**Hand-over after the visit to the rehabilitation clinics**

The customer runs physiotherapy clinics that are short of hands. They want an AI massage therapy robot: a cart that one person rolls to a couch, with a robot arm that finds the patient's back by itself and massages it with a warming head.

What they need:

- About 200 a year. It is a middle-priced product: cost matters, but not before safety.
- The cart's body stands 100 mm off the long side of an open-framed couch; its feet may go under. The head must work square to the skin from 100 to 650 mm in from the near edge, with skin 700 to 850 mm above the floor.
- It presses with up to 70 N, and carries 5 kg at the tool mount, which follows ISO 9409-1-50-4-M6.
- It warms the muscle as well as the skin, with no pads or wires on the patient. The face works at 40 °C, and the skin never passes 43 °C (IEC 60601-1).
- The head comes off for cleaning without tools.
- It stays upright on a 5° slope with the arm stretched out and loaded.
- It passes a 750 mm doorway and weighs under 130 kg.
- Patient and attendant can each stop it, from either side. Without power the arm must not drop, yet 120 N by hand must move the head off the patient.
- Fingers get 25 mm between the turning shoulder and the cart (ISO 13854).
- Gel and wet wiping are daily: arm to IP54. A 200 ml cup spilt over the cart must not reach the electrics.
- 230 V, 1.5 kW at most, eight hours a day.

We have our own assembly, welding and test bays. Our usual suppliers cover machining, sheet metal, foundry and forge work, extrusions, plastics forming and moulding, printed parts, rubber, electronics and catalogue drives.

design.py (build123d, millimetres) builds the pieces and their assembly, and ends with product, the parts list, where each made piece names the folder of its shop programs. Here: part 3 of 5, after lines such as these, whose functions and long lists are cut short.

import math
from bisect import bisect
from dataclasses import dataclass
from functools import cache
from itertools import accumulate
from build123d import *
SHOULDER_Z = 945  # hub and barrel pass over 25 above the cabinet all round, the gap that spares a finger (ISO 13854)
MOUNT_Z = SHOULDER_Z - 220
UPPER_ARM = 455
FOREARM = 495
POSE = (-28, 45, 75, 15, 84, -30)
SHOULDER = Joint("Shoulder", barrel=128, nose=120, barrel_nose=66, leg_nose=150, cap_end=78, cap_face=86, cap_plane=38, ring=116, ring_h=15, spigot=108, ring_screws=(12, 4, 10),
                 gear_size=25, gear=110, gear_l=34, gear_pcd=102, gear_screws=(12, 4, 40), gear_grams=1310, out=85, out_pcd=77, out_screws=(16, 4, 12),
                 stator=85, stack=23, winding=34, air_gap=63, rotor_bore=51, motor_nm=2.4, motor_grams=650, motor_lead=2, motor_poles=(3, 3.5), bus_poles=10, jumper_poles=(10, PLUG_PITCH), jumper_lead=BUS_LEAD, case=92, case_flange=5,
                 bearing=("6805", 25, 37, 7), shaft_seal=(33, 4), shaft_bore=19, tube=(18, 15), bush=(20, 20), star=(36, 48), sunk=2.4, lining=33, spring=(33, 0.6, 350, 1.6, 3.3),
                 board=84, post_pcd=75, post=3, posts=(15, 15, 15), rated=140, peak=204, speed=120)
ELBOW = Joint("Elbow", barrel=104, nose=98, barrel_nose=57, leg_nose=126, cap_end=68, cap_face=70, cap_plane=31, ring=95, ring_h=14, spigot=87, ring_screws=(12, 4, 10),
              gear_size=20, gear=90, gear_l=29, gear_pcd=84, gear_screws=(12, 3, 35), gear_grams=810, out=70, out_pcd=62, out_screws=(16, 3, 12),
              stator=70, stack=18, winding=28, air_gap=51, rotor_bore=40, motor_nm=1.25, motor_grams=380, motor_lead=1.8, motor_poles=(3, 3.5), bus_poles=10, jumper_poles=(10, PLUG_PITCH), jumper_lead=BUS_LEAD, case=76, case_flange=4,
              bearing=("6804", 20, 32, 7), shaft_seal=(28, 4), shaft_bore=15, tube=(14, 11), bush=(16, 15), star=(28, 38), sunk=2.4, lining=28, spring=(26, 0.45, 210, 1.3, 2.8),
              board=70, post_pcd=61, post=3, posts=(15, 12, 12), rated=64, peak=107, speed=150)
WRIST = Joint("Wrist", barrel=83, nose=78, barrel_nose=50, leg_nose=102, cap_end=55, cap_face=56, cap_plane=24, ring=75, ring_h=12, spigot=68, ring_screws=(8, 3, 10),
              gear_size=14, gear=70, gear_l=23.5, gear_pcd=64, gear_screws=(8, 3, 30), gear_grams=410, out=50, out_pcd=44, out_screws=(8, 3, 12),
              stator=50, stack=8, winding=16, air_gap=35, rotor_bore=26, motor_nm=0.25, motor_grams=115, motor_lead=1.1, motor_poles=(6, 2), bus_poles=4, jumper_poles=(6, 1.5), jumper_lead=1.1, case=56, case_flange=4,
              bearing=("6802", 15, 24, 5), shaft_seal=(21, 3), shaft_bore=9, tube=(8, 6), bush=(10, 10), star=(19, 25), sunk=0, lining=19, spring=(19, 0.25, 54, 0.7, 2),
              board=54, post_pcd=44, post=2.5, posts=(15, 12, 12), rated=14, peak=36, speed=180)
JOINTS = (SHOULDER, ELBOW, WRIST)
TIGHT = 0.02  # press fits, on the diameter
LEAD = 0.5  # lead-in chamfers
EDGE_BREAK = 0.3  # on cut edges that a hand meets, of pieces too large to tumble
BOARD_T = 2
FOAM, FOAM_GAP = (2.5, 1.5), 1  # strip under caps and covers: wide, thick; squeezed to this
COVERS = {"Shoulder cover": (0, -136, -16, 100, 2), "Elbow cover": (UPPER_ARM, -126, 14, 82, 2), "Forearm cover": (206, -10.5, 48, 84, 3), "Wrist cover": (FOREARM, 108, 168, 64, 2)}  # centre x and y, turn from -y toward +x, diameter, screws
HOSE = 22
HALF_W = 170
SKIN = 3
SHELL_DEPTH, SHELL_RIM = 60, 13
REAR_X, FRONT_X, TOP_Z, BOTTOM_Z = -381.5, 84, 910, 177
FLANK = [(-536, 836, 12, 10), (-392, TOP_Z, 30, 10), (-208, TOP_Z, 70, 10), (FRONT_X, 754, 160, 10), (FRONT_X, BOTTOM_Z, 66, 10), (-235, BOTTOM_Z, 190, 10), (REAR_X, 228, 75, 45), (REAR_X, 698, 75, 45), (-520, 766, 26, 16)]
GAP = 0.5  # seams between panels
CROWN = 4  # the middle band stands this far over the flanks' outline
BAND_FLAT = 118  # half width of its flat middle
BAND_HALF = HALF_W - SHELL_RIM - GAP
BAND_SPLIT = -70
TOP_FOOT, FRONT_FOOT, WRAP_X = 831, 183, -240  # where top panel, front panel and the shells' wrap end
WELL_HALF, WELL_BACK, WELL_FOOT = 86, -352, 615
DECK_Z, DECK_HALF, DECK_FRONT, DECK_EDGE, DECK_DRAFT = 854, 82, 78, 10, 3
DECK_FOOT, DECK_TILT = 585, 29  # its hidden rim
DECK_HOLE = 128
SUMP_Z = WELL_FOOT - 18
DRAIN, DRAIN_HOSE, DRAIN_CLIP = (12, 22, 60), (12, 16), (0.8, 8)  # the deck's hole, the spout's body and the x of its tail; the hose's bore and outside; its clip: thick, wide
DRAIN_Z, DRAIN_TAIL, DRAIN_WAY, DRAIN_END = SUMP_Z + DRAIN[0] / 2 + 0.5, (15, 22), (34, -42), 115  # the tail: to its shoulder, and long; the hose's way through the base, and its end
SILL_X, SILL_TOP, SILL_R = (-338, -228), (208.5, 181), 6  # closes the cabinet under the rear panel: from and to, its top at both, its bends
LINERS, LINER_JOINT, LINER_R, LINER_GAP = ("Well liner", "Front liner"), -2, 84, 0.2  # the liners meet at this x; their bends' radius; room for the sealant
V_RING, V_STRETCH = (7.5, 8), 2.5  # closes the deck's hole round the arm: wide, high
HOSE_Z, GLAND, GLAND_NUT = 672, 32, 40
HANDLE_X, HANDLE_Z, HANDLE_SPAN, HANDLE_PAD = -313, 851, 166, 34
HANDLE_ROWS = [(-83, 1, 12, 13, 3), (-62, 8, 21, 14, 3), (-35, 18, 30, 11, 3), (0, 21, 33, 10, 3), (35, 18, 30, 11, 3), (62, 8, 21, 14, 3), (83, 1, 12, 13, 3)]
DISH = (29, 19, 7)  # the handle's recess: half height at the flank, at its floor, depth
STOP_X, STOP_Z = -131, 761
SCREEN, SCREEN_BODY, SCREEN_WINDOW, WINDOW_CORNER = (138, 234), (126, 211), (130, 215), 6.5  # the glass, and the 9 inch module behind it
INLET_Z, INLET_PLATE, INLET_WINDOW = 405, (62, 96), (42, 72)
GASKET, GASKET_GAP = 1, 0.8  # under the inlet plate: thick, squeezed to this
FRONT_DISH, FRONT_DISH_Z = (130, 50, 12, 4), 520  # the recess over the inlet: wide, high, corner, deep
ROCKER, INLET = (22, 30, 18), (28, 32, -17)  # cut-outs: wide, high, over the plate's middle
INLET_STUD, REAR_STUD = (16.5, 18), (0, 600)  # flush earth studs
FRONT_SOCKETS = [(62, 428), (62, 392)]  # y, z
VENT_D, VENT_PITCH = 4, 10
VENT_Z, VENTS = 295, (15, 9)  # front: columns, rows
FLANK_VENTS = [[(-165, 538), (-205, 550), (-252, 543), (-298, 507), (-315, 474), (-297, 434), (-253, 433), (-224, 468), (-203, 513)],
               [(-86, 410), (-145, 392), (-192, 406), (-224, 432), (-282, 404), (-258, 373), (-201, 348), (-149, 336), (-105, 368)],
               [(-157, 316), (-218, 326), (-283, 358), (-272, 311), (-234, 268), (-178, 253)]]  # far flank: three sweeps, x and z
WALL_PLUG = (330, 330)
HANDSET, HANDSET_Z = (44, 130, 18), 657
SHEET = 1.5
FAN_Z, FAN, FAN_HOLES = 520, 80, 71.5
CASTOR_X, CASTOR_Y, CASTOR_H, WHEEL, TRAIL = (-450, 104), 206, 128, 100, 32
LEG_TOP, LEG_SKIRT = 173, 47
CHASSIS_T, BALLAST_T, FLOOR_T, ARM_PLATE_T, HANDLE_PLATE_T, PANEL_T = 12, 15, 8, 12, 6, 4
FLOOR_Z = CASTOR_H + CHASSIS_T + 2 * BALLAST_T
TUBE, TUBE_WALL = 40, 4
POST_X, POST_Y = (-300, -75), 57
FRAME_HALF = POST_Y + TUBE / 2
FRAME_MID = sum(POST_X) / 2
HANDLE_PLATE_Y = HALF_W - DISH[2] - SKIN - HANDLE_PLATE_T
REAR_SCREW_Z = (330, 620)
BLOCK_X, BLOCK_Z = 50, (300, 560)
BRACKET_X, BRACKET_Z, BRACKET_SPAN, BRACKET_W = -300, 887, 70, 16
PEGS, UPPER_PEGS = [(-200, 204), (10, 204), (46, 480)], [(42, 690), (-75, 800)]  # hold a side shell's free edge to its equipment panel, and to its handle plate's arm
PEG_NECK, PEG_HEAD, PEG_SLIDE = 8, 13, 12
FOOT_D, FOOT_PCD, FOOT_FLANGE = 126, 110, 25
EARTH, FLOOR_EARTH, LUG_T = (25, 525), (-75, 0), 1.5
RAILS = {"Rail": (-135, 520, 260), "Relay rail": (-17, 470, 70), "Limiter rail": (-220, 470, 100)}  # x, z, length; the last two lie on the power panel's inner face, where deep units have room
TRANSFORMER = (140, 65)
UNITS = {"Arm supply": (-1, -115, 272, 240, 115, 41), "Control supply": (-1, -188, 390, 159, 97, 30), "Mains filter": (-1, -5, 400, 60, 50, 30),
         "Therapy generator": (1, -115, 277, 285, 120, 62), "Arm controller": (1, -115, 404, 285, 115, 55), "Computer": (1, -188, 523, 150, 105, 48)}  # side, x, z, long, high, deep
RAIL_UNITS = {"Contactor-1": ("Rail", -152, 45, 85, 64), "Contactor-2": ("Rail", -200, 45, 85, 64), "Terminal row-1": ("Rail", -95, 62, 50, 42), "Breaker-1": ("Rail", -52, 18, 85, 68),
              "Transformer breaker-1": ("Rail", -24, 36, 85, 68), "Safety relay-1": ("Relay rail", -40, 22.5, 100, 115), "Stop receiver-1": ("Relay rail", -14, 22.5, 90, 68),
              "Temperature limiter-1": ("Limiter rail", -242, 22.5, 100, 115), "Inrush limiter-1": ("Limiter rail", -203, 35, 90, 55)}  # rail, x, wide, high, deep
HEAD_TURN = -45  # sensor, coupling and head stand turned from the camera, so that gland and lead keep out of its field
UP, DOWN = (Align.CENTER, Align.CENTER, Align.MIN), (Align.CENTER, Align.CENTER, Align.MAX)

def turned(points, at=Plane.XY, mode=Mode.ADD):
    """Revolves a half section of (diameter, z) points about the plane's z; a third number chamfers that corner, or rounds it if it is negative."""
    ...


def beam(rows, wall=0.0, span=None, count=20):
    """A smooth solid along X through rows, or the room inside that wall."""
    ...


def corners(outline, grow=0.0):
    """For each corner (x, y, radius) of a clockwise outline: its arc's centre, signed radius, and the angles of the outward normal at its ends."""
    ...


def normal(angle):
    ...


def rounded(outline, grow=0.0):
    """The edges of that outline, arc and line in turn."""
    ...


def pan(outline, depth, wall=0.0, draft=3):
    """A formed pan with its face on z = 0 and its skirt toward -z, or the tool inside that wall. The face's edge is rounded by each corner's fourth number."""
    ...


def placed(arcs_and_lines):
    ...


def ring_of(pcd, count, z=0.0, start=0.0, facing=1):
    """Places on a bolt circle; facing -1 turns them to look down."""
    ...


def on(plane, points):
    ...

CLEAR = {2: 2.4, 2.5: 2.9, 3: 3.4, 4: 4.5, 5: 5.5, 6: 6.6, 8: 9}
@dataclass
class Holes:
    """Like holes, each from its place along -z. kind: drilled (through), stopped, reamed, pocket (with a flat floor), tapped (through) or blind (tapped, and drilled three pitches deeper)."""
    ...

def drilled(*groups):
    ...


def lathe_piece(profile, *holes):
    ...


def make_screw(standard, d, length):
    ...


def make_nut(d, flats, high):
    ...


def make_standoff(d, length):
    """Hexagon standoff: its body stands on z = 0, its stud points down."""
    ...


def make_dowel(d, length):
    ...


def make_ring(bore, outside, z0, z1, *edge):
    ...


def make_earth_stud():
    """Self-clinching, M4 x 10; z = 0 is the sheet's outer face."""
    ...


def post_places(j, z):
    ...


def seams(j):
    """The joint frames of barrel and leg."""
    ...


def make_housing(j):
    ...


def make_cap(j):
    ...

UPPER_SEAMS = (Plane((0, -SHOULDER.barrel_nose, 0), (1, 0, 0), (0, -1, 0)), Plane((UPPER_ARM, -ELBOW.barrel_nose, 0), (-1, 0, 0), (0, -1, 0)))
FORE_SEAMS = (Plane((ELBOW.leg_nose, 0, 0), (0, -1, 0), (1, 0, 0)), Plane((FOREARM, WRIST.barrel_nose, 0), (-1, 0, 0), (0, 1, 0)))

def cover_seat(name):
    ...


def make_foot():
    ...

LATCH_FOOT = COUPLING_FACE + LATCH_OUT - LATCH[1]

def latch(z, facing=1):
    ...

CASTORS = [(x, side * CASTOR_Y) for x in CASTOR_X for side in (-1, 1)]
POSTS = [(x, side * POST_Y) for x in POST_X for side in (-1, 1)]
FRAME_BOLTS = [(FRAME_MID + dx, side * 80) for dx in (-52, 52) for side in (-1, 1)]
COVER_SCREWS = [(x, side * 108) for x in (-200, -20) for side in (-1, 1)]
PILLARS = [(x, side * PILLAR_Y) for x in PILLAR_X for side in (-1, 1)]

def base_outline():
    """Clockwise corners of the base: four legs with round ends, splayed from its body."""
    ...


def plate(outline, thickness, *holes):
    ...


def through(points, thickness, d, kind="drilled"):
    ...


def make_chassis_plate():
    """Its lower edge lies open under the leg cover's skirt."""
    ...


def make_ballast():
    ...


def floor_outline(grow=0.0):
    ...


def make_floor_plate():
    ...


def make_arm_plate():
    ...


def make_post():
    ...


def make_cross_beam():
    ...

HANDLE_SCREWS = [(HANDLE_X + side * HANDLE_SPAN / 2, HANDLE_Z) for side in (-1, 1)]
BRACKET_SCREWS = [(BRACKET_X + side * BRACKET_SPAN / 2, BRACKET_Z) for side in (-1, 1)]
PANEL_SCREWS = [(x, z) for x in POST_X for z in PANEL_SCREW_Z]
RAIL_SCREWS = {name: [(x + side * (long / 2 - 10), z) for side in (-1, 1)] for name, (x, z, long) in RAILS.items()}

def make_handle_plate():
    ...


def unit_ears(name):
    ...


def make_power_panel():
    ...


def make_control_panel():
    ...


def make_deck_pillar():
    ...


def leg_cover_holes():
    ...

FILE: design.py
def make_leg_cover():
    """Its top is z = 0."""
    with BuildPart() as cover:
        add(pan(base_outline(), LEG_SKIRT))
        add(pan(base_outline(), LEG_SKIRT + 2, SKIN), mode=Mode.SUBTRACT)
        extrude(floor_outline(2), 2 * SKIN, both=True, mode=Mode.SUBTRACT)
        drilled(*leg_cover_holes())
    return cover.part


def dish(wall=0.0):
    """The recess that the handle lies in, or its bulge inside that wall."""
    top, floor, deep = DISH
    slope = (top - floor) / deep
    grow = wall * (math.hypot(1, slope) - slope)
    with BuildPart() as recess:
        for rise in (0, deep + wall + 1):
            with BuildSketch(Plane((HANDLE_X, HANDLE_Z, rise - deep - wall))):
                SlotCenterToCenter(HANDLE_SPAN, 2 * (floor + grow + slope * rise))
        loft(ruled=True)
    return recess.part


def shell_tool(depth, wall=SKIN):
    return pan(FLANK, depth, wall) - dish(wall)


def shell_holes():
    return [Holes([Pos(x, z, -DISH[2]) for x, z in HANDLE_SCREWS], 7, SKIN), Holes([Pos(STOP_X, STOP_Z, 0)], 22.5, SKIN)]


@cache
def make_near_shell():
    """Its flank is z = 0. It wraps round the back and the console's nose, and elsewhere leaves room for the middle band."""
    with BuildPart() as shell:
        add(shell_tool(SHELL_DEPTH, 0))
        add(shell_tool(SHELL_DEPTH + 2), mode=Mode.SUBTRACT)
        with BuildSketch(Plane.XY.offset(-SHELL_RIM)):
            Polygon((-600, TOP_FOOT - GAP), (-480, TOP_FOOT - GAP), (-480, 800), (WRAP_X, 800), (WRAP_X, 100), (150, 100), (150, 1000), (-600, 1000), align=None)
        extrude(amount=-SHELL_DEPTH, mode=Mode.SUBTRACT)
        drilled(*shell_holes())
    return shell.part


def flank_vents():
    """Staggered rows of holes within the three sweeps, as the far shell lies."""
    sweeps = [Face(Wire.make_polygon(points)) for points in FLANK_VENTS]
    grid = [(REAR_X + (u + v % 2 / 2) * VENT_PITCH, BOTTOM_Z + v * 0.9 * VENT_PITCH) for v in range(45) for u in range(32)]
    return Holes([Pos(-x, z, 0) for x, z in grid if any(sweep.is_inside((x, z)) for sweep in sweeps)], VENT_D, SKIN)


def make_far_shell():
    with BuildPart() as shell:
        add(mirror(make_near_shell(), Plane.YZ, mode=Mode.PRIVATE))
        drilled(flank_vents())
    return shell.part


def band_curve(wall, half):
    """Across the middle band, as (height over the flanks' outline, y): a flat between two arcs."""
    wide = HALF_W - SHELL_RIM - BAND_FLAT
    r = (wide**2 + CROWN**2) / (2 * CROWN)
    end = math.asin(min((half - BAND_FLAT) / (r - wall), 0.97))
    return [[(CROWN - r + (r - wall) * math.cos(a), side * (BAND_FLAT + (r - wall) * math.sin(a))) for a in (0, end / 2, end)] for side in (-1, 1)]


def band(edges):
    """Sweeps a section of the middle band from the console's nose, over the top and down the front."""
    arcs, parts = corners(FLANK)[:5], []
    for k, (centre, r, a0, a1) in enumerate(arcs):
        across = [Plane(Plane.XZ.from_local_coords(centre + normal(a) * r), (math.cos(a), 0, math.sin(a)), (-math.sin(a), 0, math.cos(a))) * Face(Wire(edges)) for a in (a0, a1)]
        parts.append(Solid.revolve(across[0], math.degrees(a0 - a1), Axis((centre.X, 0, centre.Y), (0, 1, 0))))
        if k < 4:
            parts.append(Solid.extrude(across[1], Plane.XZ.from_local_coords(arcs[k + 1][0] + normal(a1) * arcs[k + 1][1] - centre - normal(a1) * r)))
    return parts[0].fuse(*parts[1:]).clean()


def band_edges(wall, half=BAND_HALF):
    near, far = band_curve(wall, half)
    return [Edge.make_three_point_arc(*near[::-1]), Edge.make_line(near[0], far[0]), Edge.make_three_point_arc(*far)]


@cache
def band_skin():
    outer, inner = band_edges(0), band_edges(SKIN)
    return band([*outer, *inner, Edge.make_line(outer[0] @ 0, inner[0] @ 0), Edge.make_line(outer[2] @ 1, inner[2] @ 1)])


def screen_plane():
    (c0, r0, _, a), (c1, r1, _, _) = corners(FLANK, CROWN)[:2]
    middle = (c0 + c1) / 2 + normal(a) * (r0 + r1) / 2
    return Plane((middle.X, 0, middle.Y), (math.sin(a), 0, -math.cos(a)), (math.cos(a), 0, math.sin(a)))


def top_openings():
    """Seen from above: the well and the screen's window."""
    slope = screen_plane()
    with BuildSketch(mode=Mode.PRIVATE) as openings:
        with Locations((WELL_BACK + 200, 0)):
            SlotOverall(400, 2 * WELL_HALF)
        with Locations((slope.origin.X, 0)):
            RectangleRounded(SCREEN_WINDOW[0] * slope.x_dir.X, SCREEN_WINDOW[1], WINDOW_CORNER)
    return openings.sketch


def make_top_panel():
    with BuildPart() as panel:
        add(band_skin())
        with Locations((BAND_SPLIT - GAP, 0, TOP_FOOT)):
            Box(600, 400, 200, align=(Align.MAX, Align.CENTER, Align.MIN), mode=Mode.INTERSECT)
        extrude(top_openings(), 1000, dir=(0, 0, 1), mode=Mode.SUBTRACT)
    return panel.part


FRONT_FACE = Plane((FRONT_X + CROWN, 0, 0), (0, 1, 0), (1, 0, 0))
INLET_SCREWS = [(u * (INLET_PLATE[0] / 2 - 6), v * (INLET_PLATE[1] / 2 - 6)) for u in (-1, 1) for v in (-1, 1)]


def front_openings():
    """Seen from the bed: the well's lower end and the inlet's window."""
    with BuildSketch(mode=Mode.PRIVATE) as openings:
        with Locations((0, WELL_FOOT + 200)):
            SlotOverall(400, 2 * WELL_HALF, rotation=90)
        with Locations((0, INLET_Z)):
            RectangleRounded(*INLET_WINDOW, WINDOW_CORNER)
    return openings.sketch


def front_holes():
    columns, rows = VENTS
    vents = [((u - (columns - 1) / 2) * VENT_PITCH, VENT_Z + (v - (rows - 1) / 2) * VENT_PITCH) for v in range(rows) for u in range(columns)]
    return [Holes(on(FRONT_FACE, vents), VENT_D, SKIN), Holes(on(FRONT_FACE, FRONT_SOCKETS), 16.5, SKIN), Holes(on(FRONT_FACE, [(u, INLET_Z + v) for u, v in INLET_SCREWS]), CLEAR[3], SKIN)]


def front_dish(wall=0.0):
    """The recess over the inlet, or its bulge inside that wall. Its flanks slope at 45 degrees."""
    wide, high, corner, deep = FRONT_DISH
    with BuildPart() as recess:
        for z in (-deep - wall, 0 if wall else 1):
            grow = z + wall * math.sqrt(2)
            with BuildSketch(FRONT_FACE.offset(z)):
                with Locations((0, FRONT_DISH_Z)):
                    RectangleRounded(wide + 2 * grow, high + 2 * grow, corner + grow)
        loft(ruled=True)
    return recess.part


def make_front_panel():
    with BuildPart() as panel:
        add(band_skin())
        add(front_dish(SKIN))
        add(front_dish(), mode=Mode.SUBTRACT)
        with Locations((BAND_SPLIT, 0, FRONT_FOOT)):
            Box(300, 400, 800, align=(Align.MIN, Align.CENTER, Align.MIN), mode=Mode.INTERSECT)
        extrude(FRONT_FACE * front_openings(), 200, both=True, mode=Mode.SUBTRACT)
        drilled(*front_holes())
    return panel.part


DECK_RIM = Plane((DECK_FRONT, 0, DECK_FOOT), (math.cos(math.radians(DECK_TILT)), 0, -math.sin(math.radians(DECK_TILT))), (math.sin(math.radians(DECK_TILT)), 0, math.cos(math.radians(DECK_TILT))))
HOSE_OUTLET, DRAIN_OUTLET = (Pos(DECK_FRONT, 0, z) * Rot(0, 90, 0) for z in (HOSE_Z, DRAIN_Z))


def deck_body(wall=0.0):
    """The dark pedestal round the arm's foot, which runs back as the floor of the well. Its front stands upright."""
    with BuildPart() as body:
        for z in (DECK_Z - wall, DECK_FOOT - 60):
            with BuildSketch(Plane.XY.offset(z)):
                with Locations((DECK_FRONT - wall - 350, 0)):
                    SlotOverall(700, 2 * (deck_radius(z) - wall))
        loft(ruled=True)
        fillet(body.faces().sort_by(Axis.Z)[-1].edges(), DECK_EDGE - wall)
    return body.part


def deck_radius(z):
    return DECK_HALF + (DECK_Z - z) * math.tan(math.radians(DECK_DRAFT))


def deck_holes():
    return [Holes([Pos(0, 0, DECK_Z)], DECK_HOLE, SKIN), Holes([Pos(x, y, DECK_Z) for x, y in PILLARS], 6, SKIN), Holes([HOSE_OUTLET], GLAND, 8), Holes([DRAIN_OUTLET], DRAIN[0], 5)]


def make_deck():
    """Drawn with its rim on z = 0, as it lies on the forming tool."""
    with BuildPart() as upright:
        add(deck_body())
        add(deck_body(SKIN), mode=Mode.SUBTRACT)
        split(bisect_by=DECK_RIM)
        drilled(*deck_holes())
    with BuildPart() as deck:
        add(DECK_RIM.location.inverse() * upright.part)
    return deck.part


def make_deck_seal():
    """Drawn free: it is stretched by 2% on the shoulder's leg, with its lip on the deck at z = 0."""
    (wide, high), leg = V_RING, SHOULDER.nose - V_STRETCH
    return lathe_piece([(leg, high), (leg + 2 * wide, high), (leg + 2 * wide, high / 2), (leg + 7, high / 2), (leg + 2 * wide + 1, 0.6), (leg + 2 * wide, -0.2), (leg, high / 2 - 1)])


def deck_height(y):
    """Across the deck: its flat, its round edge, and its flank."""
    draft = math.radians(DECK_DRAFT)
    flat = deck_radius(DECK_Z - DECK_EDGE) - DECK_EDGE / math.cos(draft)
    if y > flat + DECK_EDGE * math.cos(draft):
        return DECK_Z - (y - DECK_HALF) / math.tan(draft)
    return DECK_Z - DECK_EDGE + math.sqrt(DECK_EDGE**2 - max(y - flat, 0) ** 2)


def liner_side(gap=FOAM_GAP):
    """Seen from the side, the liners follow the backs of top and front panel."""
    with BuildSketch(mode=Mode.PRIVATE) as side:
        placed(rounded(FLANK, CROWN - SKIN - gap))
    return side.sketch


WELL_BEND_X = WELL_BACK + LINER_R
WELL_TURNS = (0, 20, 40, 58, *range(62, 91, 2))
LINER_BEND_Y, LINER_BEND_Z = WELL_HALF - LINER_R, SUMP_Z + LINER_R


def well_foot(turn):
    """The well liner's lower edge, so many degrees round a bend: it stands on the deck's flat, and its legs lap the deck's flanks."""
    return deck_height(LINER_BEND_Y + LINER_R * math.sin(math.radians(turn)) - LINER_GAP)


def well_leg():
    with BuildSketch(mode=Mode.PRIVATE) as leg:
        add(liner_side())
        with Locations((LINER_JOINT, well_foot(90))):
            Rectangle(LINER_JOINT - WELL_BACK + 10, 200, align=(Align.MAX, Align.MIN), mode=Mode.INTERSECT)
    return leg.sketch


def liner_wall(name, thick):
    """A liner's U, drawn out further than it is needed."""
    with BuildPart(mode=Mode.PRIVATE) as wall:
        if name == "Well liner":
            with BuildSketch(Plane.XY.offset(well_foot(90))):
                with Locations((WELL_BACK + 300, 0)):
                    RectangleRounded(600 + 2 * thick, 2 * (WELL_HALF + thick), LINER_R + thick)
                    RectangleRounded(600, 2 * WELL_HALF, LINER_R, mode=Mode.SUBTRACT)
            extrude(amount=200)
        else:
            with BuildSketch(FRONT_FACE):
                with Locations((0, SUMP_Z + 200)):
                    RectangleRounded(2 * (WELL_HALF + thick), 400 + 2 * thick, LINER_R + thick)
                    RectangleRounded(2 * WELL_HALF, 400, LINER_R, mode=Mode.SUBTRACT)
            extrude(amount=-100)
        split(bisect_by=Plane.YZ.offset(LINER_JOINT), keep=Keep.BOTTOM if name == "Well liner" else Keep.TOP)
    return wall.part


def make_well_liner():
    spokes = [Pos(WELL_BEND_X, -side * LINER_BEND_Y, 0) * Rot(0, 0, side * turn) * Wire.make_polygon([(-LINER_R - r, 0, z) for r, z in ((-9, DECK_FOOT), (-9, well_foot(turn)), (9, well_foot(turn)), (9, DECK_FOOT))])
              for side in (-1, 1) for turn in WELL_TURNS[::side]]
    with BuildPart() as liner:
        add(liner_wall("Well liner", SKIN))
        extrude(Plane.XZ * well_leg(), 200, both=True, mode=Mode.INTERSECT)
        add(Solid.make_loft(spokes, ruled=True), mode=Mode.SUBTRACT)
    return liner.part


def deck_front(y, z):
    """Where the front liner ends, just short of the deck's round front."""
    r = deck_radius(z)
    return DECK_FRONT - r + math.sqrt(max((r + LINER_GAP) ** 2 - y**2, 0))


def liner_back(turn):
    """The same in a bend, so many degrees from its lowest point, for the nearer of the liner's two faces."""
    sin, cos = math.sin(math.radians(turn)), math.cos(math.radians(turn))
    return max(deck_front(LINER_BEND_Y + r * sin, LINER_BEND_Z - r * cos) for r in (LINER_R, LINER_R + SKIN))


FRONT_TURNS = range(0, 91, 5)


def front_liner_side():
    back = [(max(deck_front(WELL_HALF, z), LINER_JOINT), z) for z in range(LINER_BEND_Z, DECK_Z, 9)]
    with BuildSketch(mode=Mode.PRIVATE) as side:
        add(liner_side())
        Polygon((liner_back(90), SUMP_Z - 100), (100, SUMP_Z - 100), (100, back[-1][1]), *back[::-1], align=None, mode=Mode.INTERSECT)
    return side.sketch


def make_front_liner():
    """Closes the well between the front panel and the deck, and forms its sump."""
    spokes = [Pos(0, side * LINER_BEND_Y, LINER_BEND_Z) * Rot(side * turn, 0, 0) * Wire.make_polygon([(x, 0, -LINER_R - r) for x, r in ((0, -5), (liner_back(turn), -5), (liner_back(turn), 9), (0, 9))])
              for side in (-1, 1) for turn in FRONT_TURNS[::side]]
    with BuildPart() as liner:
        add(liner_wall("Front liner", SKIN))
        extrude(Plane.XZ * front_liner_side(), 200, both=True, mode=Mode.INTERSECT)
        add(Solid.make_loft(spokes, ruled=True), mode=Mode.SUBTRACT)
    return liner.part


def make_liner_foam(name):
    """Stuck along a liner's edge, against the panels' backs; drawn at its free thickness."""
    with BuildPart() as foam:
        add(liner_wall(name, FOAM[0]))
        extrude(Plane.XZ * (liner_side(FOAM_GAP - FOAM[1]) - liner_side()), 200, both=True, mode=Mode.INTERSECT)
    return foam.part


REAR_HALF = HALF_W - SHELL_DEPTH - GAP
REAR_FACE = Plane((REAR_X, 0, 0), (0, -1, 0), (-1, 0, 0))
REAR_SCREWS = [(side * POST_Y, z) for z in REAR_SCREW_Z for side in (-1, 1)]
FAN_SCREWS = [(u * FAN_HOLES / 2, FAN_Z + v * FAN_HOLES / 2) for u in (-1, 1) for v in (-1, 1)]
REAR_TAIL = 3.5  # straight on at both ends: below the lowest bend, and past the end of the outline's last line


def fan_slots():
    with BuildSketch(mode=Mode.PRIVATE) as slots:
        for k in range(-4, 5):
            with Locations((0, FAN_Z + 8 * k)):
                SlotOverall(2 * math.sqrt(38**2 - (8 * k) ** 2), 4.5)
    return slots.sketch


def rear_openings():
    """Seen from behind: the fan's slots and the screws' holes."""
    with BuildSketch(mode=Mode.PRIVATE) as openings:
        add(fan_slots())
        with Locations(*REAR_SCREWS, *FAN_SCREWS):
            Circle(CLEAR[4] / 2)
        with Locations(REAR_STUD):
            Circle(4 / 2)
    return openings.sketch


def make_rear_panel():
    """Rolled sheet between the shells, from the sill up to the top panel's edge."""
    sides = []
    for grow in (0, -SHEET):
        path = rounded(FLANK, grow)[12:]
        sides.append([Edge.make_line(path[0] @ 0 - (path[0] % 0) * REAR_TAIL, path[0] @ 0), *path[:-1], Edge.make_line(path[-1] @ 0, path[-1] @ 1 + (path[-1] % 1) * REAR_TAIL)])
    rim = [*sides[0], *sides[1], Edge.make_line(sides[0][0] @ 0, sides[1][0] @ 0), Edge.make_line(sides[0][-1] @ 1, sides[1][-1] @ 1)]
    with BuildPart() as panel:
        extrude(Plane.XZ * Face(Wire(rim)), REAR_HALF, both=True)
        extrude(REAR_FACE * rear_openings(), 2 * SHEET, both=True, mode=Mode.SUBTRACT)
        back = panel.faces().filter_by(REAR_FACE).sort_by(Axis.X)[0]
        chamfer([edge for wire in back.inner_wires() if len(wire.edges()) > 1 for edge in wire.edges()], EDGE_BREAK)  # the slots
    return panel.part

SILL_HALF, SILL_BEND_X = REAR_HALF - GAP, SILL_X[0] + SKIN + SILL_R


def sill_side():
    """Level round the bends; from there it falls with the shells' wrap, under the panels' screws."""
    with BuildSketch(mode=Mode.PRIVATE) as side:
        Polygon((SILL_X[0], LEG_TOP), (SILL_X[1], LEG_TOP), (SILL_X[1], SILL_TOP[1]), (SILL_BEND_X, SILL_TOP[0]), (SILL_X[0], SILL_TOP[0]), align=None)
    return side.sketch


def make_sill():
    """A U that is cemented on the leg cover, between the shells."""
    with BuildPart() as sill:
        with BuildSketch(Plane.XY.offset(LEG_TOP)):
            with Locations((SILL_X[0] + 150, 0)):
                RectangleRounded(300, 2 * SILL_HALF, SILL_R + SKIN)
                RectangleRounded(300 - 2 * SKIN, 2 * (SILL_HALF - SKIN), SILL_R, mode=Mode.SUBTRACT)
        extrude(amount=SILL_TOP[0] - LEG_TOP)
        extrude(Plane.XZ * sill_side(), HALF_W, both=True, mode=Mode.INTERSECT)
    return sill.part


def inlet_gasket_outline():
    with BuildSketch() as outline:
        RectangleRounded(*INLET_PLATE, 6)
        RectangleRounded(*INLET_WINDOW, WINDOW_CORNER, mode=Mode.SUBTRACT)
        with Locations(*INLET_SCREWS):
            Circle(CLEAR[3] / 2, mode=Mode.SUBTRACT)
    return outline.sketch


def make_inlet_gasket():
    """Drawn at its free thickness."""
    return plate(inlet_gasket_outline(), GASKET)


def inlet_plate_outline():
    with BuildSketch() as outline:
        RectangleRounded(*INLET_PLATE, 6)
        for wide, high, up in (ROCKER, INLET):
            with Locations((0, up)):
                Rectangle(wide + 0.3, high + 0.3, mode=Mode.SUBTRACT)
        with Locations(*INLET_SCREWS):
            Circle(CLEAR[3] / 2, mode=Mode.SUBTRACT)
        with Locations(INLET_STUD):
            Circle(4 / 2, mode=Mode.SUBTRACT)
    return outline.sketch


def make_inlet_plate():
    return plate(inlet_plate_outline(), SHEET)


# Printed fittings of the cabinet


def handle_screws(z):
    return [Pos(side * HANDLE_SPAN / 2, 0, z) for side in (-1, 1)]


def make_handle():
    """Its pads stand on z = 0."""
    with BuildPart() as handle:
        for at in handle_screws(0):
            turned([(0, 0), (HANDLE_PAD, 0), (HANDLE_PAD - 2, 15, -5), (0, 15)], Plane(at))
        add(beam(HANDLE_ROWS).rotate(Axis.X, 90))
        drilled(Holes(handle_screws(25), CLEAR[6], 25, counterbore=(12.5, 16)))
    return handle.part


def make_top_bracket():
    """Glued under the top panel; y = 0 lies on the handle plate, z = 0 at its screw."""
    top, reach = TOP_Z + CROWN - SKIN - BRACKET_Z, HANDLE_PLATE_Y - WELL_HALF - SKIN - 3
    with BuildPart() as bracket:
        with BuildSketch(Plane.YZ):
            Polygon((0, -7), (0, 10), (HANDLE_PLATE_Y - BAND_FLAT, top - 3), (HANDLE_PLATE_Y - BAND_FLAT, top), (reach, top), (reach, top - 4), (reach - 20, top - 6), (16, 12), (16, -7), align=None)
        extrude(amount=BRACKET_W / 2, both=True)
        drilled(Holes([Rot(90, 0, 0)], 3.3, 13))
    return bracket.part


def make_front_block():
    """Glued inside the front panel; y = 0 lies on an equipment panel."""
    with BuildPart() as block:
        with BuildSketch():
            reach = FRONT_X + CROWN - SKIN - BLOCK_X
            Polygon((-8, 0), (reach, 0), (reach, 30), (reach - 4, 30), (reach - 4, 6), (8, 6), (8, 14), (-8, 14), align=None)
        extrude(amount=12, both=True)
        drilled(Holes([Rot(90, 0, 0)], 3.3, 14))
    return block.part


def peg(y, thick):
    """Glued inside a side shell on z = 0; its head slides behind a keyhole of a plate so thick, whose inner face lies y from the middle."""
    seat = HALF_W - SKIN - y - thick
    head = seat + thick + 0.7
    stem = [(14, 6), (14, seat - 6)] if seat > 20 else []
    return lathe_piece([(4, 0), (28, 0), (28, 2.5), *stem, (18, seat - 2), (18, seat), (PEG_NECK, seat), (PEG_NECK, head), (PEG_HEAD, head, LEAD), (PEG_HEAD, head + 4, 1.5), (4, head + 4)])


def make_shell_peg():
    return peg(FRAME_HALF, PANEL_T)


def make_upper_peg():
    return peg(HANDLE_PLATE_Y, HANDLE_PLATE_T)


DRAIN_TOP = Pos(DRAIN[2], 0, DRAIN_Z - DRAIN_TAIL[0])


def make_drain_spout():
    """An elbow that is bonded behind the deck's lowest hole; its barb stretches the hose."""
    (bore, body, x), (shoulder, long), tail = DRAIN, DRAIN_TAIL, DRAIN_HOSE[0]
    back = x - body / 2 - DECK_FRONT
    with BuildPart() as spout:
        turned([(0, 0), (body, 0), (body, back, 2), (0, back)], Plane(DRAIN_OUTLET))
        add(deck_body(SKIN), mode=Mode.INTERSECT)
        turned([(0, shoulder), (DRAIN_HOSE[1], shoulder), (DRAIN_HOSE[1], 0), (tail, 0), (tail, 8 - long), (tail + 1, 8 - long), (tail, -long), (0, -long)], Plane(DRAIN_TOP))
        drilled(Holes([DRAIN_OUTLET], bore, DECK_FRONT - x + bore / 2), Holes([Pos(x, 0, DRAIN_Z)], tail - 3, shoulder + long))
    return spout.part


def make_drain_hose():
    """It swings aside from the mains parts, and ends under the chassis."""
    top = DRAIN_TOP.position
    with BuildPart() as hose:
        with BuildLine() as way_:
            neck = Line(top, top - (0, 0, DRAIN_TAIL[1] + 3))
            swing = Spline(neck @ 1, (*DRAIN_WAY, INLET_Z + INLET_PLATE[1] / 2), tangents=[(0, 0, -1), (0, 0, -1)])
            Line(swing @ 1, (*DRAIN_WAY, DRAIN_END))
        with BuildSketch(Plane(DRAIN_TOP)):
            Circle(DRAIN_HOSE[1] / 2)
            Circle(DRAIN_HOSE[0] / 2, mode=Mode.SUBTRACT)
        sweep(path=way_.wire())
    return hose.part


def make_drain_clip():
    """Drawn as a closed ring, as it squeezes the hose"""
    bore = DRAIN_HOSE[1] - 0.6
    return make_ring(bore, bore + 2 * DRAIN_CLIP[0], -3 - DRAIN_CLIP[1], -3)


# Bought units of the cart

AXLE = Plane((-TRAIL, 0, WHEEL / 2 - CASTOR_H), (1, 0, 0), (0, 1, 0))


def make_castor_stem():
    with BuildPart() as stem:
        turned([(0, -40), (12, -40), (12, CHASSIS_T, 1), (0, CHASSIS_T)])
        with BuildSketch():
            RegularPolygon(19 / 2, 6, major_radius=False)
        extrude(amount=-5)
    return stem.part


def make_castor_hood():
    with BuildPart() as hood:
        with BuildSketch(AXLE):
            Circle(WHEEL / 2 + 5)
            Polygon((0, 0), (-70, -45), (-40, -80), (70, -80), (70, -15), align=None, mode=Mode.INTERSECT)
            Circle(WHEEL / 2 + 1.5, mode=Mode.SUBTRACT)
        extrude(amount=26, both=True)
        turned([(0, -5), (36, -5, -3), (36, -50), (0, -50)])
        for side in (-1, 1):
            with Locations(AXLE.offset(side * 30)):
                Cylinder(WHEEL / 2 + 1.5, 40, mode=Mode.SUBTRACT)
        with Locations(AXLE):
            Cylinder(WHEEL / 2 + 2, 20)
            Cylinder(5.05, 20, mode=Mode.SUBTRACT)
        with Locations(Pos(-TRAIL - WHEEL / 2 - 10, 0, 26 + AXLE.origin.Z) * Rot(0, 18, 0)):  # brake pedal, up
            Box(34, 19, 7)
            with Locations((-8, 0, 0)):
                Box(22, 38, 7)
        with Locations((0, 0, AXLE.origin.Z - 25)):
            Box(300, 60, 40, align=DOWN, mode=Mode.SUBTRACT)
        Cylinder(6.05, 40, align=DOWN, mode=Mode.SUBTRACT)
    return hood.part


def make_castor_wheels():
    half = [(10, 10.3), (WHEEL, 10.3, -3), (WHEEL, 34, -6), (WHEEL - 20, 34), (WHEEL - 20, 29), (0, 29)]
    with BuildPart() as wheels:
        turned([(d, -z, *edge) for d, z, *edge in half[::-1]] + half, AXLE)
    return wheels.part


def make_castor_hub_cap():
    return lathe_piece([(0, 29), (WHEEL - 20, 29), (WHEEL - 20, 34), (WHEEL - 28, 35.5), (0, 36.5)])


def make_terminal_strip(name):
    _, _, _, long, high, deep = UNITS[name]
    with BuildPart() as strip:
        with Locations((0, high / 2 - 8, deep)):
            Box(long * 0.6, 10, 8, align=UP)
    return strip.part


def make_unit(name):
    """A cased unit on a base with screw ears, and a terminal strip along its top edge."""
    _, _, _, long, high, deep = UNITS[name]
    with BuildPart() as unit:
        Box(long, high, deep, align=UP)
        Box(long + 22, high, 2, align=UP)
        if name != "Mains filter":  # its strip is a plastic block of its own
            add(make_terminal_strip(name))
        drilled(through(unit_ears(name), 2, CLEAR[4]))
    return unit.part


def make_rail(name):
    """Top-hat rail, EN 60715, 35 x 7.5."""
    with BuildPart() as rail:
        with BuildSketch(Plane.YZ):
            Polygon((-13.5, 0), (13.5, 0), (13.5, 6.5), (17.5, 6.5), (17.5, 7.5), (12.5, 7.5), (12.5, 1), (-12.5, 1), (-12.5, 7.5), (-17.5, 7.5), (-17.5, 6.5), (-13.5, 6.5), align=None)
        extrude(amount=RAILS[name][2] / 2, both=True)
        drilled(through([(x - RAILS[name][0], 0) for x, _ in RAIL_SCREWS[name]], 1, CLEAR[4]))
    return rail.part


def make_rail_unit(name):
    _, _, wide, high, deep = RAIL_UNITS[name]
    with BuildPart() as unit:
        with BuildSketch(Plane.YZ):
            side = [(17.5, 7.5), (17.5, 6.5), (16.9, 6.5), (17.6, 4), (19, 4), (19, 7.5), (high / 2, 7.5), (high / 2, deep * 0.7), (high / 3, deep * 0.7), (high / 3, deep + 7.5)]
            Polygon(*side, *[(-y, z) for y, z in side[::-1]], align=None)
        extrude(amount=wide / 2, both=True)
    return unit.part


def make_transformer():
    """Toroid with a potted centre."""
    d, high = TRANSFORMER
    return lathe_piece([(9, 0), (d, 0, -14), (d, high, -14), (60, high), (60, 50), (9, 50)])


def fan_threads():
    return Holes([Pos(u, v - FAN_Z, 0) * Rot(180, 0, 0) for u, v in FAN_SCREWS], 4, 10)


def make_fan():
    with BuildPart() as fan:
        with BuildSketch():
            RectangleRounded(FAN, FAN, 4)
            Circle(FAN / 2 - 2, mode=Mode.SUBTRACT)
            Circle(15)
            with PolarLocations(26, 7):
                Rectangle(25.5, 5, rotation=8)
        extrude(amount=25)
        drilled(fan_threads())
    return fan.part


def make_screen():
    with BuildPart() as screen:
        with BuildSketch():
            RectangleRounded(*SCREEN, 5)
        extrude(amount=1.8)
        with BuildSketch():
            RectangleRounded(*SCREEN_BODY, 5)
        extrude(amount=-16)
    return screen.part


def make_hose_gland():
    """Conduit fitting, M32 x 1.5; its flange lies on z = 0."""
    return lathe_piece([(HOSE + 0.2, -11), (GLAND, -11, LEAD), (GLAND, 0), (GLAND + 5, 0), (GLAND + 5, 3), (GLAND - 2, 3), (GLAND - 2, 13, 1), (HOSE + 0.2, 13)])


def gland_grip():
    """The nut's rim meets the deck's curved back this far behind the gland's flange."""
    r = deck_radius(HOSE_Z) - SKIN
    return SKIN + r - math.sqrt(r**2 - (GLAND_NUT / 2) ** 2)


def make_gland_nut():
    return make_ring(GLAND, GLAND_NUT, -gland_grip() - 4, -gland_grip())


def make_front_socket(keys):
    """The upper takes a wired hand switch, and the lower a service lead; their keys differ."""
    with BuildPart() as socket:
        turned([(0, -22), (16, -22), (16, 0), (25, 0), (24, 4, 1), (9, 4), (9, -8), (0, -8)])
        with Locations(*ring_of(9, keys, 4, 90)):
            Box(2, 1.5, 12, align=DOWN, mode=Mode.SUBTRACT)
    return socket.part


def make_socket_nut():
    return make_ring(16, 22, -SKIN - 4, -SKIN)


def handset_keys(z):
    return [(Pos(0, y, z), d) for y, d in ((0, 22), (-22, 12), (-38, 12))]


def make_handset():
    wide, long, thick = HANDSET
    with BuildPart() as handset:
        with BuildSketch():
            RectangleRounded(wide, long, wide / 2 - 2)
        extrude(amount=-thick)
        fillet(handset.edges().filter_by(Plane.XY), 5)
        drilled(Holes([Pos(0, long / 2 - 8, 0)], 5, thick))
        for at, d in handset_keys(0):
            add(at * make_handset_key(d), mode=Mode.SUBTRACT)
    return handset.part


def make_handset_key(d):
    """Its rim is caught behind the handset's face."""
    return lathe_piece([(0, -3), (d + 2, -3), (d + 2, -2), (d, -2), (d, 1, 0.5), (0, 1)])


def make_stop_button():
    """Mushroom and contact block, for a 22 mm hole (IEC 60947-5-1)."""
    return lathe_piece([(0, -44), (22, -44), (22, 1), (28, 1), (28, 8), (20, 8), (20, 13), (31, 13), (31, 21, -4), (0, 24)])


def make_stop_disc():
    return make_ring(22.2, 54, 0, 1)


def make_stop_nut():
    return make_ring(22, 30, -SKIN - 6, -SKIN)


def snap_in(wide, high, deep):
    """A panel part's body under its bezel, with a barb on two sides."""
    Box(wide, high, deep, align=DOWN)
    Box(wide + 3, high + 3, 2, align=UP)
    with BuildSketch(Plane.YZ) as barbs:
        Polygon((-high / 2 - 0.7, -SHEET), (-high / 2, -SHEET - 6), (high / 2, -SHEET - 6), (high / 2 + 0.7, -SHEET), align=None)
    extrude(barbs.sketch, 5, both=True)


def make_mains_switch():
    with BuildPart() as switch:
        snap_in(*ROCKER[:2], 26)
        with Locations(Pos(0, 0, 2) * Rot(10, 0, 0)):
            Box(ROCKER[0] - 3, ROCKER[1] - 6, 7)
    return switch.part


def make_mains_inlet():
    """IEC 60320 C14, with its fuse drawer."""
    with BuildPart() as inlet:
        snap_in(*INLET[:2], 28)
        with Locations((0, 4, 2)):
            Box(23, 16, 18, align=DOWN, mode=Mode.SUBTRACT)
    return inlet.part


def make_wall_plug():
    """It lies on the floor, with its cord toward -x."""
    with BuildPart() as plug:
        with BuildSketch():
            Polygon((0, -6), (22, -10), (30, -19), (46, -19), (46, 19), (30, 19), (22, 10), (0, 6), align=None)
        extrude(amount=24)
        with Locations(*[(46, y, z) for y, z in ((-8, 8), (8, 8), (0, 17))]):
            Box(18, 1.5, 6.3, align=(Align.MIN, Align.CENTER, Align.CENTER))
    return plug.part


def make_mains_plug():
    with BuildPart() as plug:
        Box(23 + 2 * TIGHT, 16 + 2 * TIGHT, 18, align=DOWN)
        for z, wide, high in ((0, 26, 20), (26, 24, 18), (55, 10, 10)):
            with BuildSketch(Plane.XY.offset(z)):
                RectangleRounded(wide, high, 4)
        loft(ruled=True)
    return plug.part


# Frames of the links, each with its origin on the axis that moves it
LINK_1 = Pos(0, 0, SHOULDER_Z) * Rot(0, 0, POSE[0])
LINK_2 = LINK_1 * Rot(0, POSE[1], 0)
LINK_3 = LINK_2 * Pos(0, 0, UPPER_ARM) * Rot(0, POSE[2], 0)
LINK_4 = LINK_3 * Rot(0, 0, POSE[3])
LINK_5 = LINK_4 * Pos(0, 0, FOREARM) * Rot(0, POSE[4], 0)
LINK_6 = LINK_5 * Rot(0, 0, POSE[5])
HOUSING_AT = {SHOULDER: LINK_1 * Rot(0, 180, 0), ELBOW: LINK_3, WRIST: LINK_5 * Rot(0, 0, 180)}
UPPER_AT, FORE_AT = LINK_2 * Rot(0, -90, 0), LINK_4 * Rot(0, -90, 0)
TOOL_AT = LINK_6 * Pos(0, 0, WRIST.leg_nose)
HEAD_AT = TOOL_AT * Rot(0, 0, HEAD_TURN)
LATCH_AT = HEAD_AT * latch(LATCH_FOOT)[0]
FOOT_AT = Pos(0, 0, SHOULDER_Z - SHOULDER.leg_nose) * Rot(180, 0, 0)
CLAMP_AT = {"Lower clamp": UPPER_AT, "Upper clamp": UPPER_AT, "Elbow clamp": LINK_3 * Rot(0, -90, 0), "Can": FORE_AT}

# Each housing has a barrel joint (its first copies) and a leg joint (its second). The output turns with the link.
CASE_AT = {j: [HOUSING_AT[j] * seam.location for seam in seams(j)] for j in JOINTS}
OUTPUT_AT = {SHOULDER: [UPPER_AT * UPPER_SEAMS[0].location, FOOT_AT], ELBOW: [UPPER_AT * UPPER_SEAMS[1].location, FORE_AT * FORE_SEAMS[0].location], WRIST: [FORE_AT * FORE_SEAMS[1].location, TOOL_AT]}


def copies(piece, frames, places=(Location(),)):
    return [frame * at * piece for frame in frames for at in places]


def cased(j, piece, places=(Location(),)):
    return copies(piece, CASE_AT[j], places)


def turning(j, piece, places=(Location(),)):
    return copies(piece, OUTPUT_AT[j], places)


def bearing_places(j):
    return [Pos(0, 0, j.motor_front), Pos(0, 0, j.rear_bearing - j.bearing[3])]


def board_at(j, k):
    return CASE_AT[j][0] * Pos(0, 0, j.board_faces[k]) * Rot(180, 0, 0)


def spacer_places(j):
    return [at for z in j.board_faces[:2] for at in post_places(j, z - BOARD_T)]


def cover_at(name):
    return (UPPER_AT if name in ("Shoulder cover", "Elbow cover") else FORE_AT) * cover_seat(name).location


def coupler_at(name):
    """Under each link cover, and under the arm plate: housings and links are wired and tested by themselves, and plugged together here."""
    return cover_at(name) * Pos(0, 0, 1) * Rot(180, 0, 90) if name in COVERS else Pos(-FOOT_D / 2, 0, ARM_PLATE_Z) * Rot(180, 0, 0)


def upright(y):
    """The frame of an upright plate whose far face lies at y."""
    return Pos(0, y, 0) * Rot(90, 0, 0)


def flank(side, x, z, y):
    """A place y from the middle that looks out of that side."""
    return Pos(x, side * y, z) * Rot(0, 0, 90 + 90 * side) * Rot(90, 0, 0)


def standing(points, z):
    return [Pos(x, y, z) for x, y in points]


def on_rail(rail, x, lift=0.0):
    side, y = (-1, PANEL_FACE) if rail == "Rail" else (1, -FRAME_HALF)
    return flank(side, x, RAILS[rail][1], y + lift)


SIDES = (-1, 1)
PANEL_FACE = FRAME_HALF + PANEL_T
CASTOR_AT = standing(CASTORS, CASTOR_H)
INLET_AT = FRONT_FACE.location * Pos(0, INLET_Z, GASKET_GAP)
UNIT_AT = {name: flank(side, x, z, PANEL_FACE) for name, (side, x, z, *_) in UNITS.items()}
RAIL_UNIT_AT = {name: on_rail(*unit[:2]) for name, unit in RAIL_UNITS.items()}
HANDLE_AT = [flank(side, HANDLE_X, HANDLE_Z, HALF_W - DISH[2]) for side in SIDES]
STOP_AT = [flank(side, STOP_X, STOP_Z, HALF_W) for side in SIDES]
HANDSET_AT = flank(-1, HANDLE_X, HANDSET_Z, HALF_W + 20 + HANDSET[2] / 2)
WALL_PLUG_AT = Pos(*WALL_PLUG) * Rot(0, 0, 75)
FAN_AT = REAR_FACE.location * Pos(0, FAN_Z, -SHEET) * Rot(0, 180, 0)
STANDOFF_L = POST_X[0] - TUBE / 2 - REAR_X - SHEET
ARM_PLATE_Z = MOUNT_Z - ARM_PLATE_T
FLOOR_TOP = FLOOR_Z + FLOOR_T
EARTH_STUD_AT = [at * Rot(180, 0, 0) for at in (INLET_AT * Pos(*INLET_STUD, SHEET), REAR_FACE.location * Pos(*REAR_STUD))]
LUG_AT = [flank(-1, *EARTH, PANEL_FACE), Pos(*FLOOR_EARTH, FLOOR_TOP), *(at * Pos(0, 0, SHEET) for at in EARTH_STUD_AT)]

# Machine screws go in with thread lock, but for those that carry earth.
SCREWS = {
    "Leg cover screw": ("ISO7380", 5, 12), "Frame bolt": ("ISO4762", 8, 50), "Transformer bolt": ("ISO4762", 8, 60), "Pillar screw": ("ISO4762", 5, 20), "Panel screw": ("ISO7380", 4, 8),
    "Unit screw": ("ISO7380", 4, 6), "Earth screw": ("ISO7380", 4, 6), "Rail screw": ("ISO7380", 4, 5), "Rear screw": ("ISO7380", 4, 8), "Fan screw": ("ISO7380", 4, 10), "Deck screw": ("ISO7380", 5, 12),
    "Bracket screw": ("TAPPING", 4.2, 16), "Block screw": ("TAPPING", 4.2, 16), "Inlet screw": ("ISO7380", 3, 10), "Handle screw": ("ISO7380", 6, 20), "Foot bolt": ("ISO4762", 8, 25),
    "Cover screw": ("ISO7380", 3, 6), "Clamp screw": ("TAPPING", 2.9, 16), "Tool screw": ("ISO4762", 6, 12), "Sensor screw": ("ISO4762", 4, 25), "Coupling screw": ("ISO4762", 4, 12),
    "Lid screw": ("TAPPING", 2.9, 13), "Face screw": ("ISO4762", 3, 8), "Plate screw": ("TAPPING", 2.9, 9.5), "Carrier screw": ("ISO4762", 2.5, 10), "Camera screw": ("ISO7380", 3, 6), "Box screw": ("ISO4762", 3, 25),
    **{f"{j.name} {use} screw": size for j in JOINTS for use, size in (
        ("cap", ("ISO4762", j.post, 8)), ("solenoid", ("ISO4762", 2, 6)), ("reader", ("ISO4762", 2, 10)), ("case", ("ISO10642", 3, 8)),
        ("gear", ("ISO4762", *j.gear_screws[1:])), ("output", ("ISO4762", *j.out_screws[1:])), ("ring", ("ISO10642", *j.ring_screws[1:])))},
}


def screw(name):
    return make_screw(*SCREWS[name])


if __name__ == "__main__":
    assembly = Compound(children=[
        Pos(0, 0, CASTOR_H) * make_chassis_plate(),  # Chassis plate-1
        *copies(make_castor_stem(), CASTOR_AT),  # Castor stem
        *copies(make_castor_hood(), CASTOR_AT),  # Castor hood
        *copies(make_castor_wheels(), CASTOR_AT),  # Castor wheels
        *copies(make_castor_hub_cap(), CASTOR_AT, [AXLE.location, AXLE.location * Rot(180, 0, 0)]),  # Castor hub cap
        *copies(make_ballast(), [Pos(0, 0, FLOOR_Z - k * BALLAST_T) for k in (2, 1)]),  # Ballast plate
        Pos(0, 0, LEG_TOP) * make_leg_cover(),  # Leg cover-1
        *copies(screw("Leg cover screw"), standing(COVER_SCREWS, LEG_TOP)),  # Leg cover screw
        Pos(0, 0, FLOOR_Z) * make_floor_plate(),  # Floor plate-1
        *copies(make_post(), standing(POSTS, FLOOR_TOP)),  # Post
        Pos(0, 0, ARM_PLATE_Z) * make_arm_plate(),  # Arm plate-1
        Pos(POST_X[0], HANDLE_PLATE_Y, MOUNT_Z + TUBE / 2) * Rot(90, 0, 0) * make_cross_beam(),  # Cross beam-1
        *copies(make_handle_plate(), [upright(-HANDLE_PLATE_Y), upright(HANDLE_PLATE_Y + HANDLE_PLATE_T)]),  # Handle plate
        *copies(screw("Frame bolt"), standing(FRAME_BOLTS, FLOOR_TOP)),  # Frame bolt
        Pos(FRAME_MID, 0, FLOOR_TOP) * make_transformer(),  # Isolating transformer-1
        *copies(screw("Transformer bolt"), [Pos(FRAME_MID, 0, FLOOR_TOP + 50)]),  # Transformer bolt
        *copies(make_dowel(5, 16), [Pos(0, 0, MOUNT_Z - 11)], ring_of(FOOT_PCD, 2)),  # Foot pin
        *copies(make_deck_pillar(), standing(PILLARS, MOUNT_Z)),  # Deck pillar
        *copies(screw("Pillar screw"), [at * Rot(180, 0, 0) for at in standing(PILLARS, ARM_PLATE_Z)]),  # Pillar screw
        upright(-FRAME_HALF) * make_power_panel(),  # Power panel-1
        upright(PANEL_FACE) * make_control_panel(),  # Control panel-1
        *copies(screw("Panel screw"), [flank(side, x, z, PANEL_FACE) for side in SIDES for x, z in PANEL_SCREWS]),  # Panel screw
        UNIT_AT["Arm supply"] * make_unit("Arm supply"),  # Arm supply-1
        UNIT_AT["Control supply"] * make_unit("Control supply"),  # Control supply-1
        UNIT_AT["Mains filter"] * make_unit("Mains filter"),  # Mains filter-1
        UNIT_AT["Therapy generator"] * make_unit("Therapy generator"),  # Therapy generator-1
        UNIT_AT["Arm controller"] * make_unit("Arm controller"),  # Arm controller-1
        UNIT_AT["Computer"] * make_unit("Computer"),  # Computer-1
        UNIT_AT["Mains filter"] * make_terminal_strip("Mains filter"),  # Filter terminals-1
        *copies(screw("Unit screw"), [UNIT_AT[name] * at for name in UNITS for at in standing(unit_ears(name), 2)]),  # Unit screw
        *copies(make_ring(4.3, 8, 0, LUG_T), LUG_AT),  # Earth lug
        *copies(screw("Earth screw"), LUG_AT[:2], [Pos(0, 0, LUG_T)]),  # Earth screw
        *copies(make_earth_stud(), EARTH_STUD_AT),  # Earth stud
        *copies(make_nut(4, 7, 3.2), LUG_AT[2:], [Pos(0, 0, LUG_T)]),  # Earth nut
        on_rail("Rail", RAILS["Rail"][0]) * make_rail("Rail"),  # Rail-1
        on_rail("Relay rail", RAILS["Relay rail"][0]) * make_rail("Relay rail"),  # Relay rail-1
        on_rail("Limiter rail", RAILS["Limiter rail"][0]) * make_rail("Limiter rail"),  # Limiter rail-1
        *copies(screw("Rail screw"), [on_rail(rail, x, 1) for rail in RAILS for x, _ in RAIL_SCREWS[rail]]),  # Rail screw
        RAIL_UNIT_AT["Safety relay-1"] * make_rail_unit("Safety relay-1"),  # Safety relay-1
        RAIL_UNIT_AT["Stop receiver-1"] * make_rail_unit("Stop receiver-1"),  # Stop receiver-1
        *copies(make_rail_unit("Contactor-1"), [RAIL_UNIT_AT["Contactor-1"], RAIL_UNIT_AT["Contactor-2"]]),  # Contactor
        RAIL_UNIT_AT["Terminal row-1"] * make_rail_unit("Terminal row-1"),  # Terminal row-1
        RAIL_UNIT_AT["Breaker-1"] * make_rail_unit("Breaker-1"),  # Breaker-1
        RAIL_UNIT_AT["Transformer breaker-1"] * make_rail_unit("Transformer breaker-1"),  # Transformer breaker-1
        RAIL_UNIT_AT["Temperature limiter-1"] * make_rail_unit("Temperature limiter-1"),  # Temperature limiter-1
        RAIL_UNIT_AT["Inrush limiter-1"] * make_rail_unit("Inrush limiter-1"),  # Inrush limiter-1
        Location() * make_sill(),  # Sill-1
        *copies(make_standoff(4, STANDOFF_L), on(REAR_FACE.offset(-SHEET - STANDOFF_L), REAR_SCREWS)),  # Rear standoff
        Location() * make_rear_panel(),  # Rear panel-1
        *copies(screw("Rear screw"), on(REAR_FACE, REAR_SCREWS)),  # Rear screw
        FAN_AT * make_fan(),  # Fan-1
        *copies(screw("Fan screw"), on(REAR_FACE, FAN_SCREWS)),  # Fan screw
        DECK_RIM.location * make_deck(),  # Deck-1
        *copies(screw("Deck screw"), standing(PILLARS, DECK_Z)),  # Deck screw
        HOSE_OUTLET * make_hose_gland(),  # Hose gland-1
        HOSE_OUTLET * make_gland_nut(),  # Gland nut-1
        Location() * make_drain_spout(),  # Drain spout-1
        Location() * make_drain_hose(),  # Drain hose-1
        DRAIN_TOP * make_drain_clip(),  # Drain clip-1
        Location() * make_well_liner(),  # Well liner-1
        Location() * make_liner_foam("Well liner"),  # Well liner foam-1
        Location() * make_liner_foam("Front liner"),  # Front liner foam-1
        Pos(0, 0, DECK_Z) * make_deck_seal(),  # Deck seal-1
        Location() * make_top_panel(),  # Top panel-1
        screen_plane().location * make_screen(),  # Touch screen-1
        *copies(make_top_bracket(), [flank(side, x, z, HANDLE_PLATE_Y) * Rot(-90, 0, 0) for side in SIDES for x, z in BRACKET_SCREWS]),  # Top bracket
        *copies(screw("Bracket screw"), [flank(side, x, z, HANDLE_PLATE_Y + HANDLE_PLATE_T) for side in SIDES for x, z in BRACKET_SCREWS]),  # Bracket screw
        Location() * make_front_panel(),  # Front panel-1
        Location() * make_front_liner(),  # Front liner-1
        *copies(make_front_block(), [Pos(BLOCK_X, side * FRAME_HALF, z) * Rot(90 + 90 * side, 0, 0) for side in SIDES for z in BLOCK_Z]),  # Front block
        *copies(screw("Block screw"), [flank(side, BLOCK_X, z, PANEL_FACE) for side in SIDES for z in BLOCK_Z]),  # Block screw
        INLET_AT * Pos(0, 0, -GASKET_GAP) * make_inlet_gasket(),  # Inlet gasket-1
        INLET_AT * make_inlet_plate(),  # Inlet plate-1
        *copies(screw("Inlet screw"), [INLET_AT], standing(INLET_SCREWS, SHEET)),  # Inlet screw
        *copies(make_nut(3, 5.5, 2.4), [INLET_AT], standing(INLET_SCREWS, -GASKET_GAP - SKIN - 2.4)),  # Inlet nut
        INLET_AT * Pos(0, ROCKER[2], SHEET) * make_mains_switch(),  # Mains switch-1
        INLET_AT * Pos(0, INLET[2], SHEET) * make_mains_inlet(),  # Mains inlet-1
        INLET_AT * Pos(0, INLET[2] + 4, SHEET + 2) * make_mains_plug(),  # Mains plug-1
        WALL_PLUG_AT * make_wall_plug(),  # Wall plug-1
        flank(-1, 0, 0, HALF_W) * make_near_shell(),  # Near shell-1
        flank(1, 0, 0, HALF_W) * make_far_shell(),  # Far shell-1
        *copies(make_shell_peg(), [flank(side, x, z, HALF_W - SKIN) * Rot(180, 0, 0) for side in SIDES for x, z in PEGS]),  # Shell peg
        *copies(make_upper_peg(), [flank(side, x, z, HALF_W - SKIN) * Rot(180, 0, 0) for side in SIDES for x, z in UPPER_PEGS]),  # Upper peg
        *copies(make_stop_disc(), STOP_AT),  # Stop disc
        *copies(make_stop_button(), STOP_AT),  # Stop button
        *copies(make_stop_nut(), STOP_AT),  # Stop nut
        *copies(make_handle(), HANDLE_AT),  # Handle
        *copies(make_ring(6.4, 12, 0, 1.6), HANDLE_AT, handle_screws(9)),  # Handle washer
        *copies(screw("Handle screw"), HANDLE_AT, handle_screws(9 + 1.6)),  # Handle screw
        on(FRONT_FACE, FRONT_SOCKETS)[0] * make_front_socket(1),  # Front socket-1
        on(FRONT_FACE, FRONT_SOCKETS)[1] * make_front_socket(3),  # Service socket-1
        *copies(make_socket_nut(), on(FRONT_FACE, FRONT_SOCKETS)),  # Socket nut
        HANDSET_AT * make_handset(),  # Handset-1
        *[HANDSET_AT * at * make_handset_key(d) for at, d in handset_keys(0)[:1]],  # Handset dial
        *[HANDSET_AT * at * make_handset_key(d) for at, d in handset_keys(0)[1:]],  # Handset key
        FOOT_AT * make_foot(),  # Foot-1
        *copies(screw("Foot bolt"), ring_of(FOOT_PCD, 4, ARM_PLATE_Z, 45, -1)),  # Foot bolt
        HOUSING_AT[SHOULDER] * make_housing(SHOULDER),  # Shoulder housing-1
        HOUSING_AT[SHOULDER] * make_cap(SHOULDER),  # Shoulder cap-1
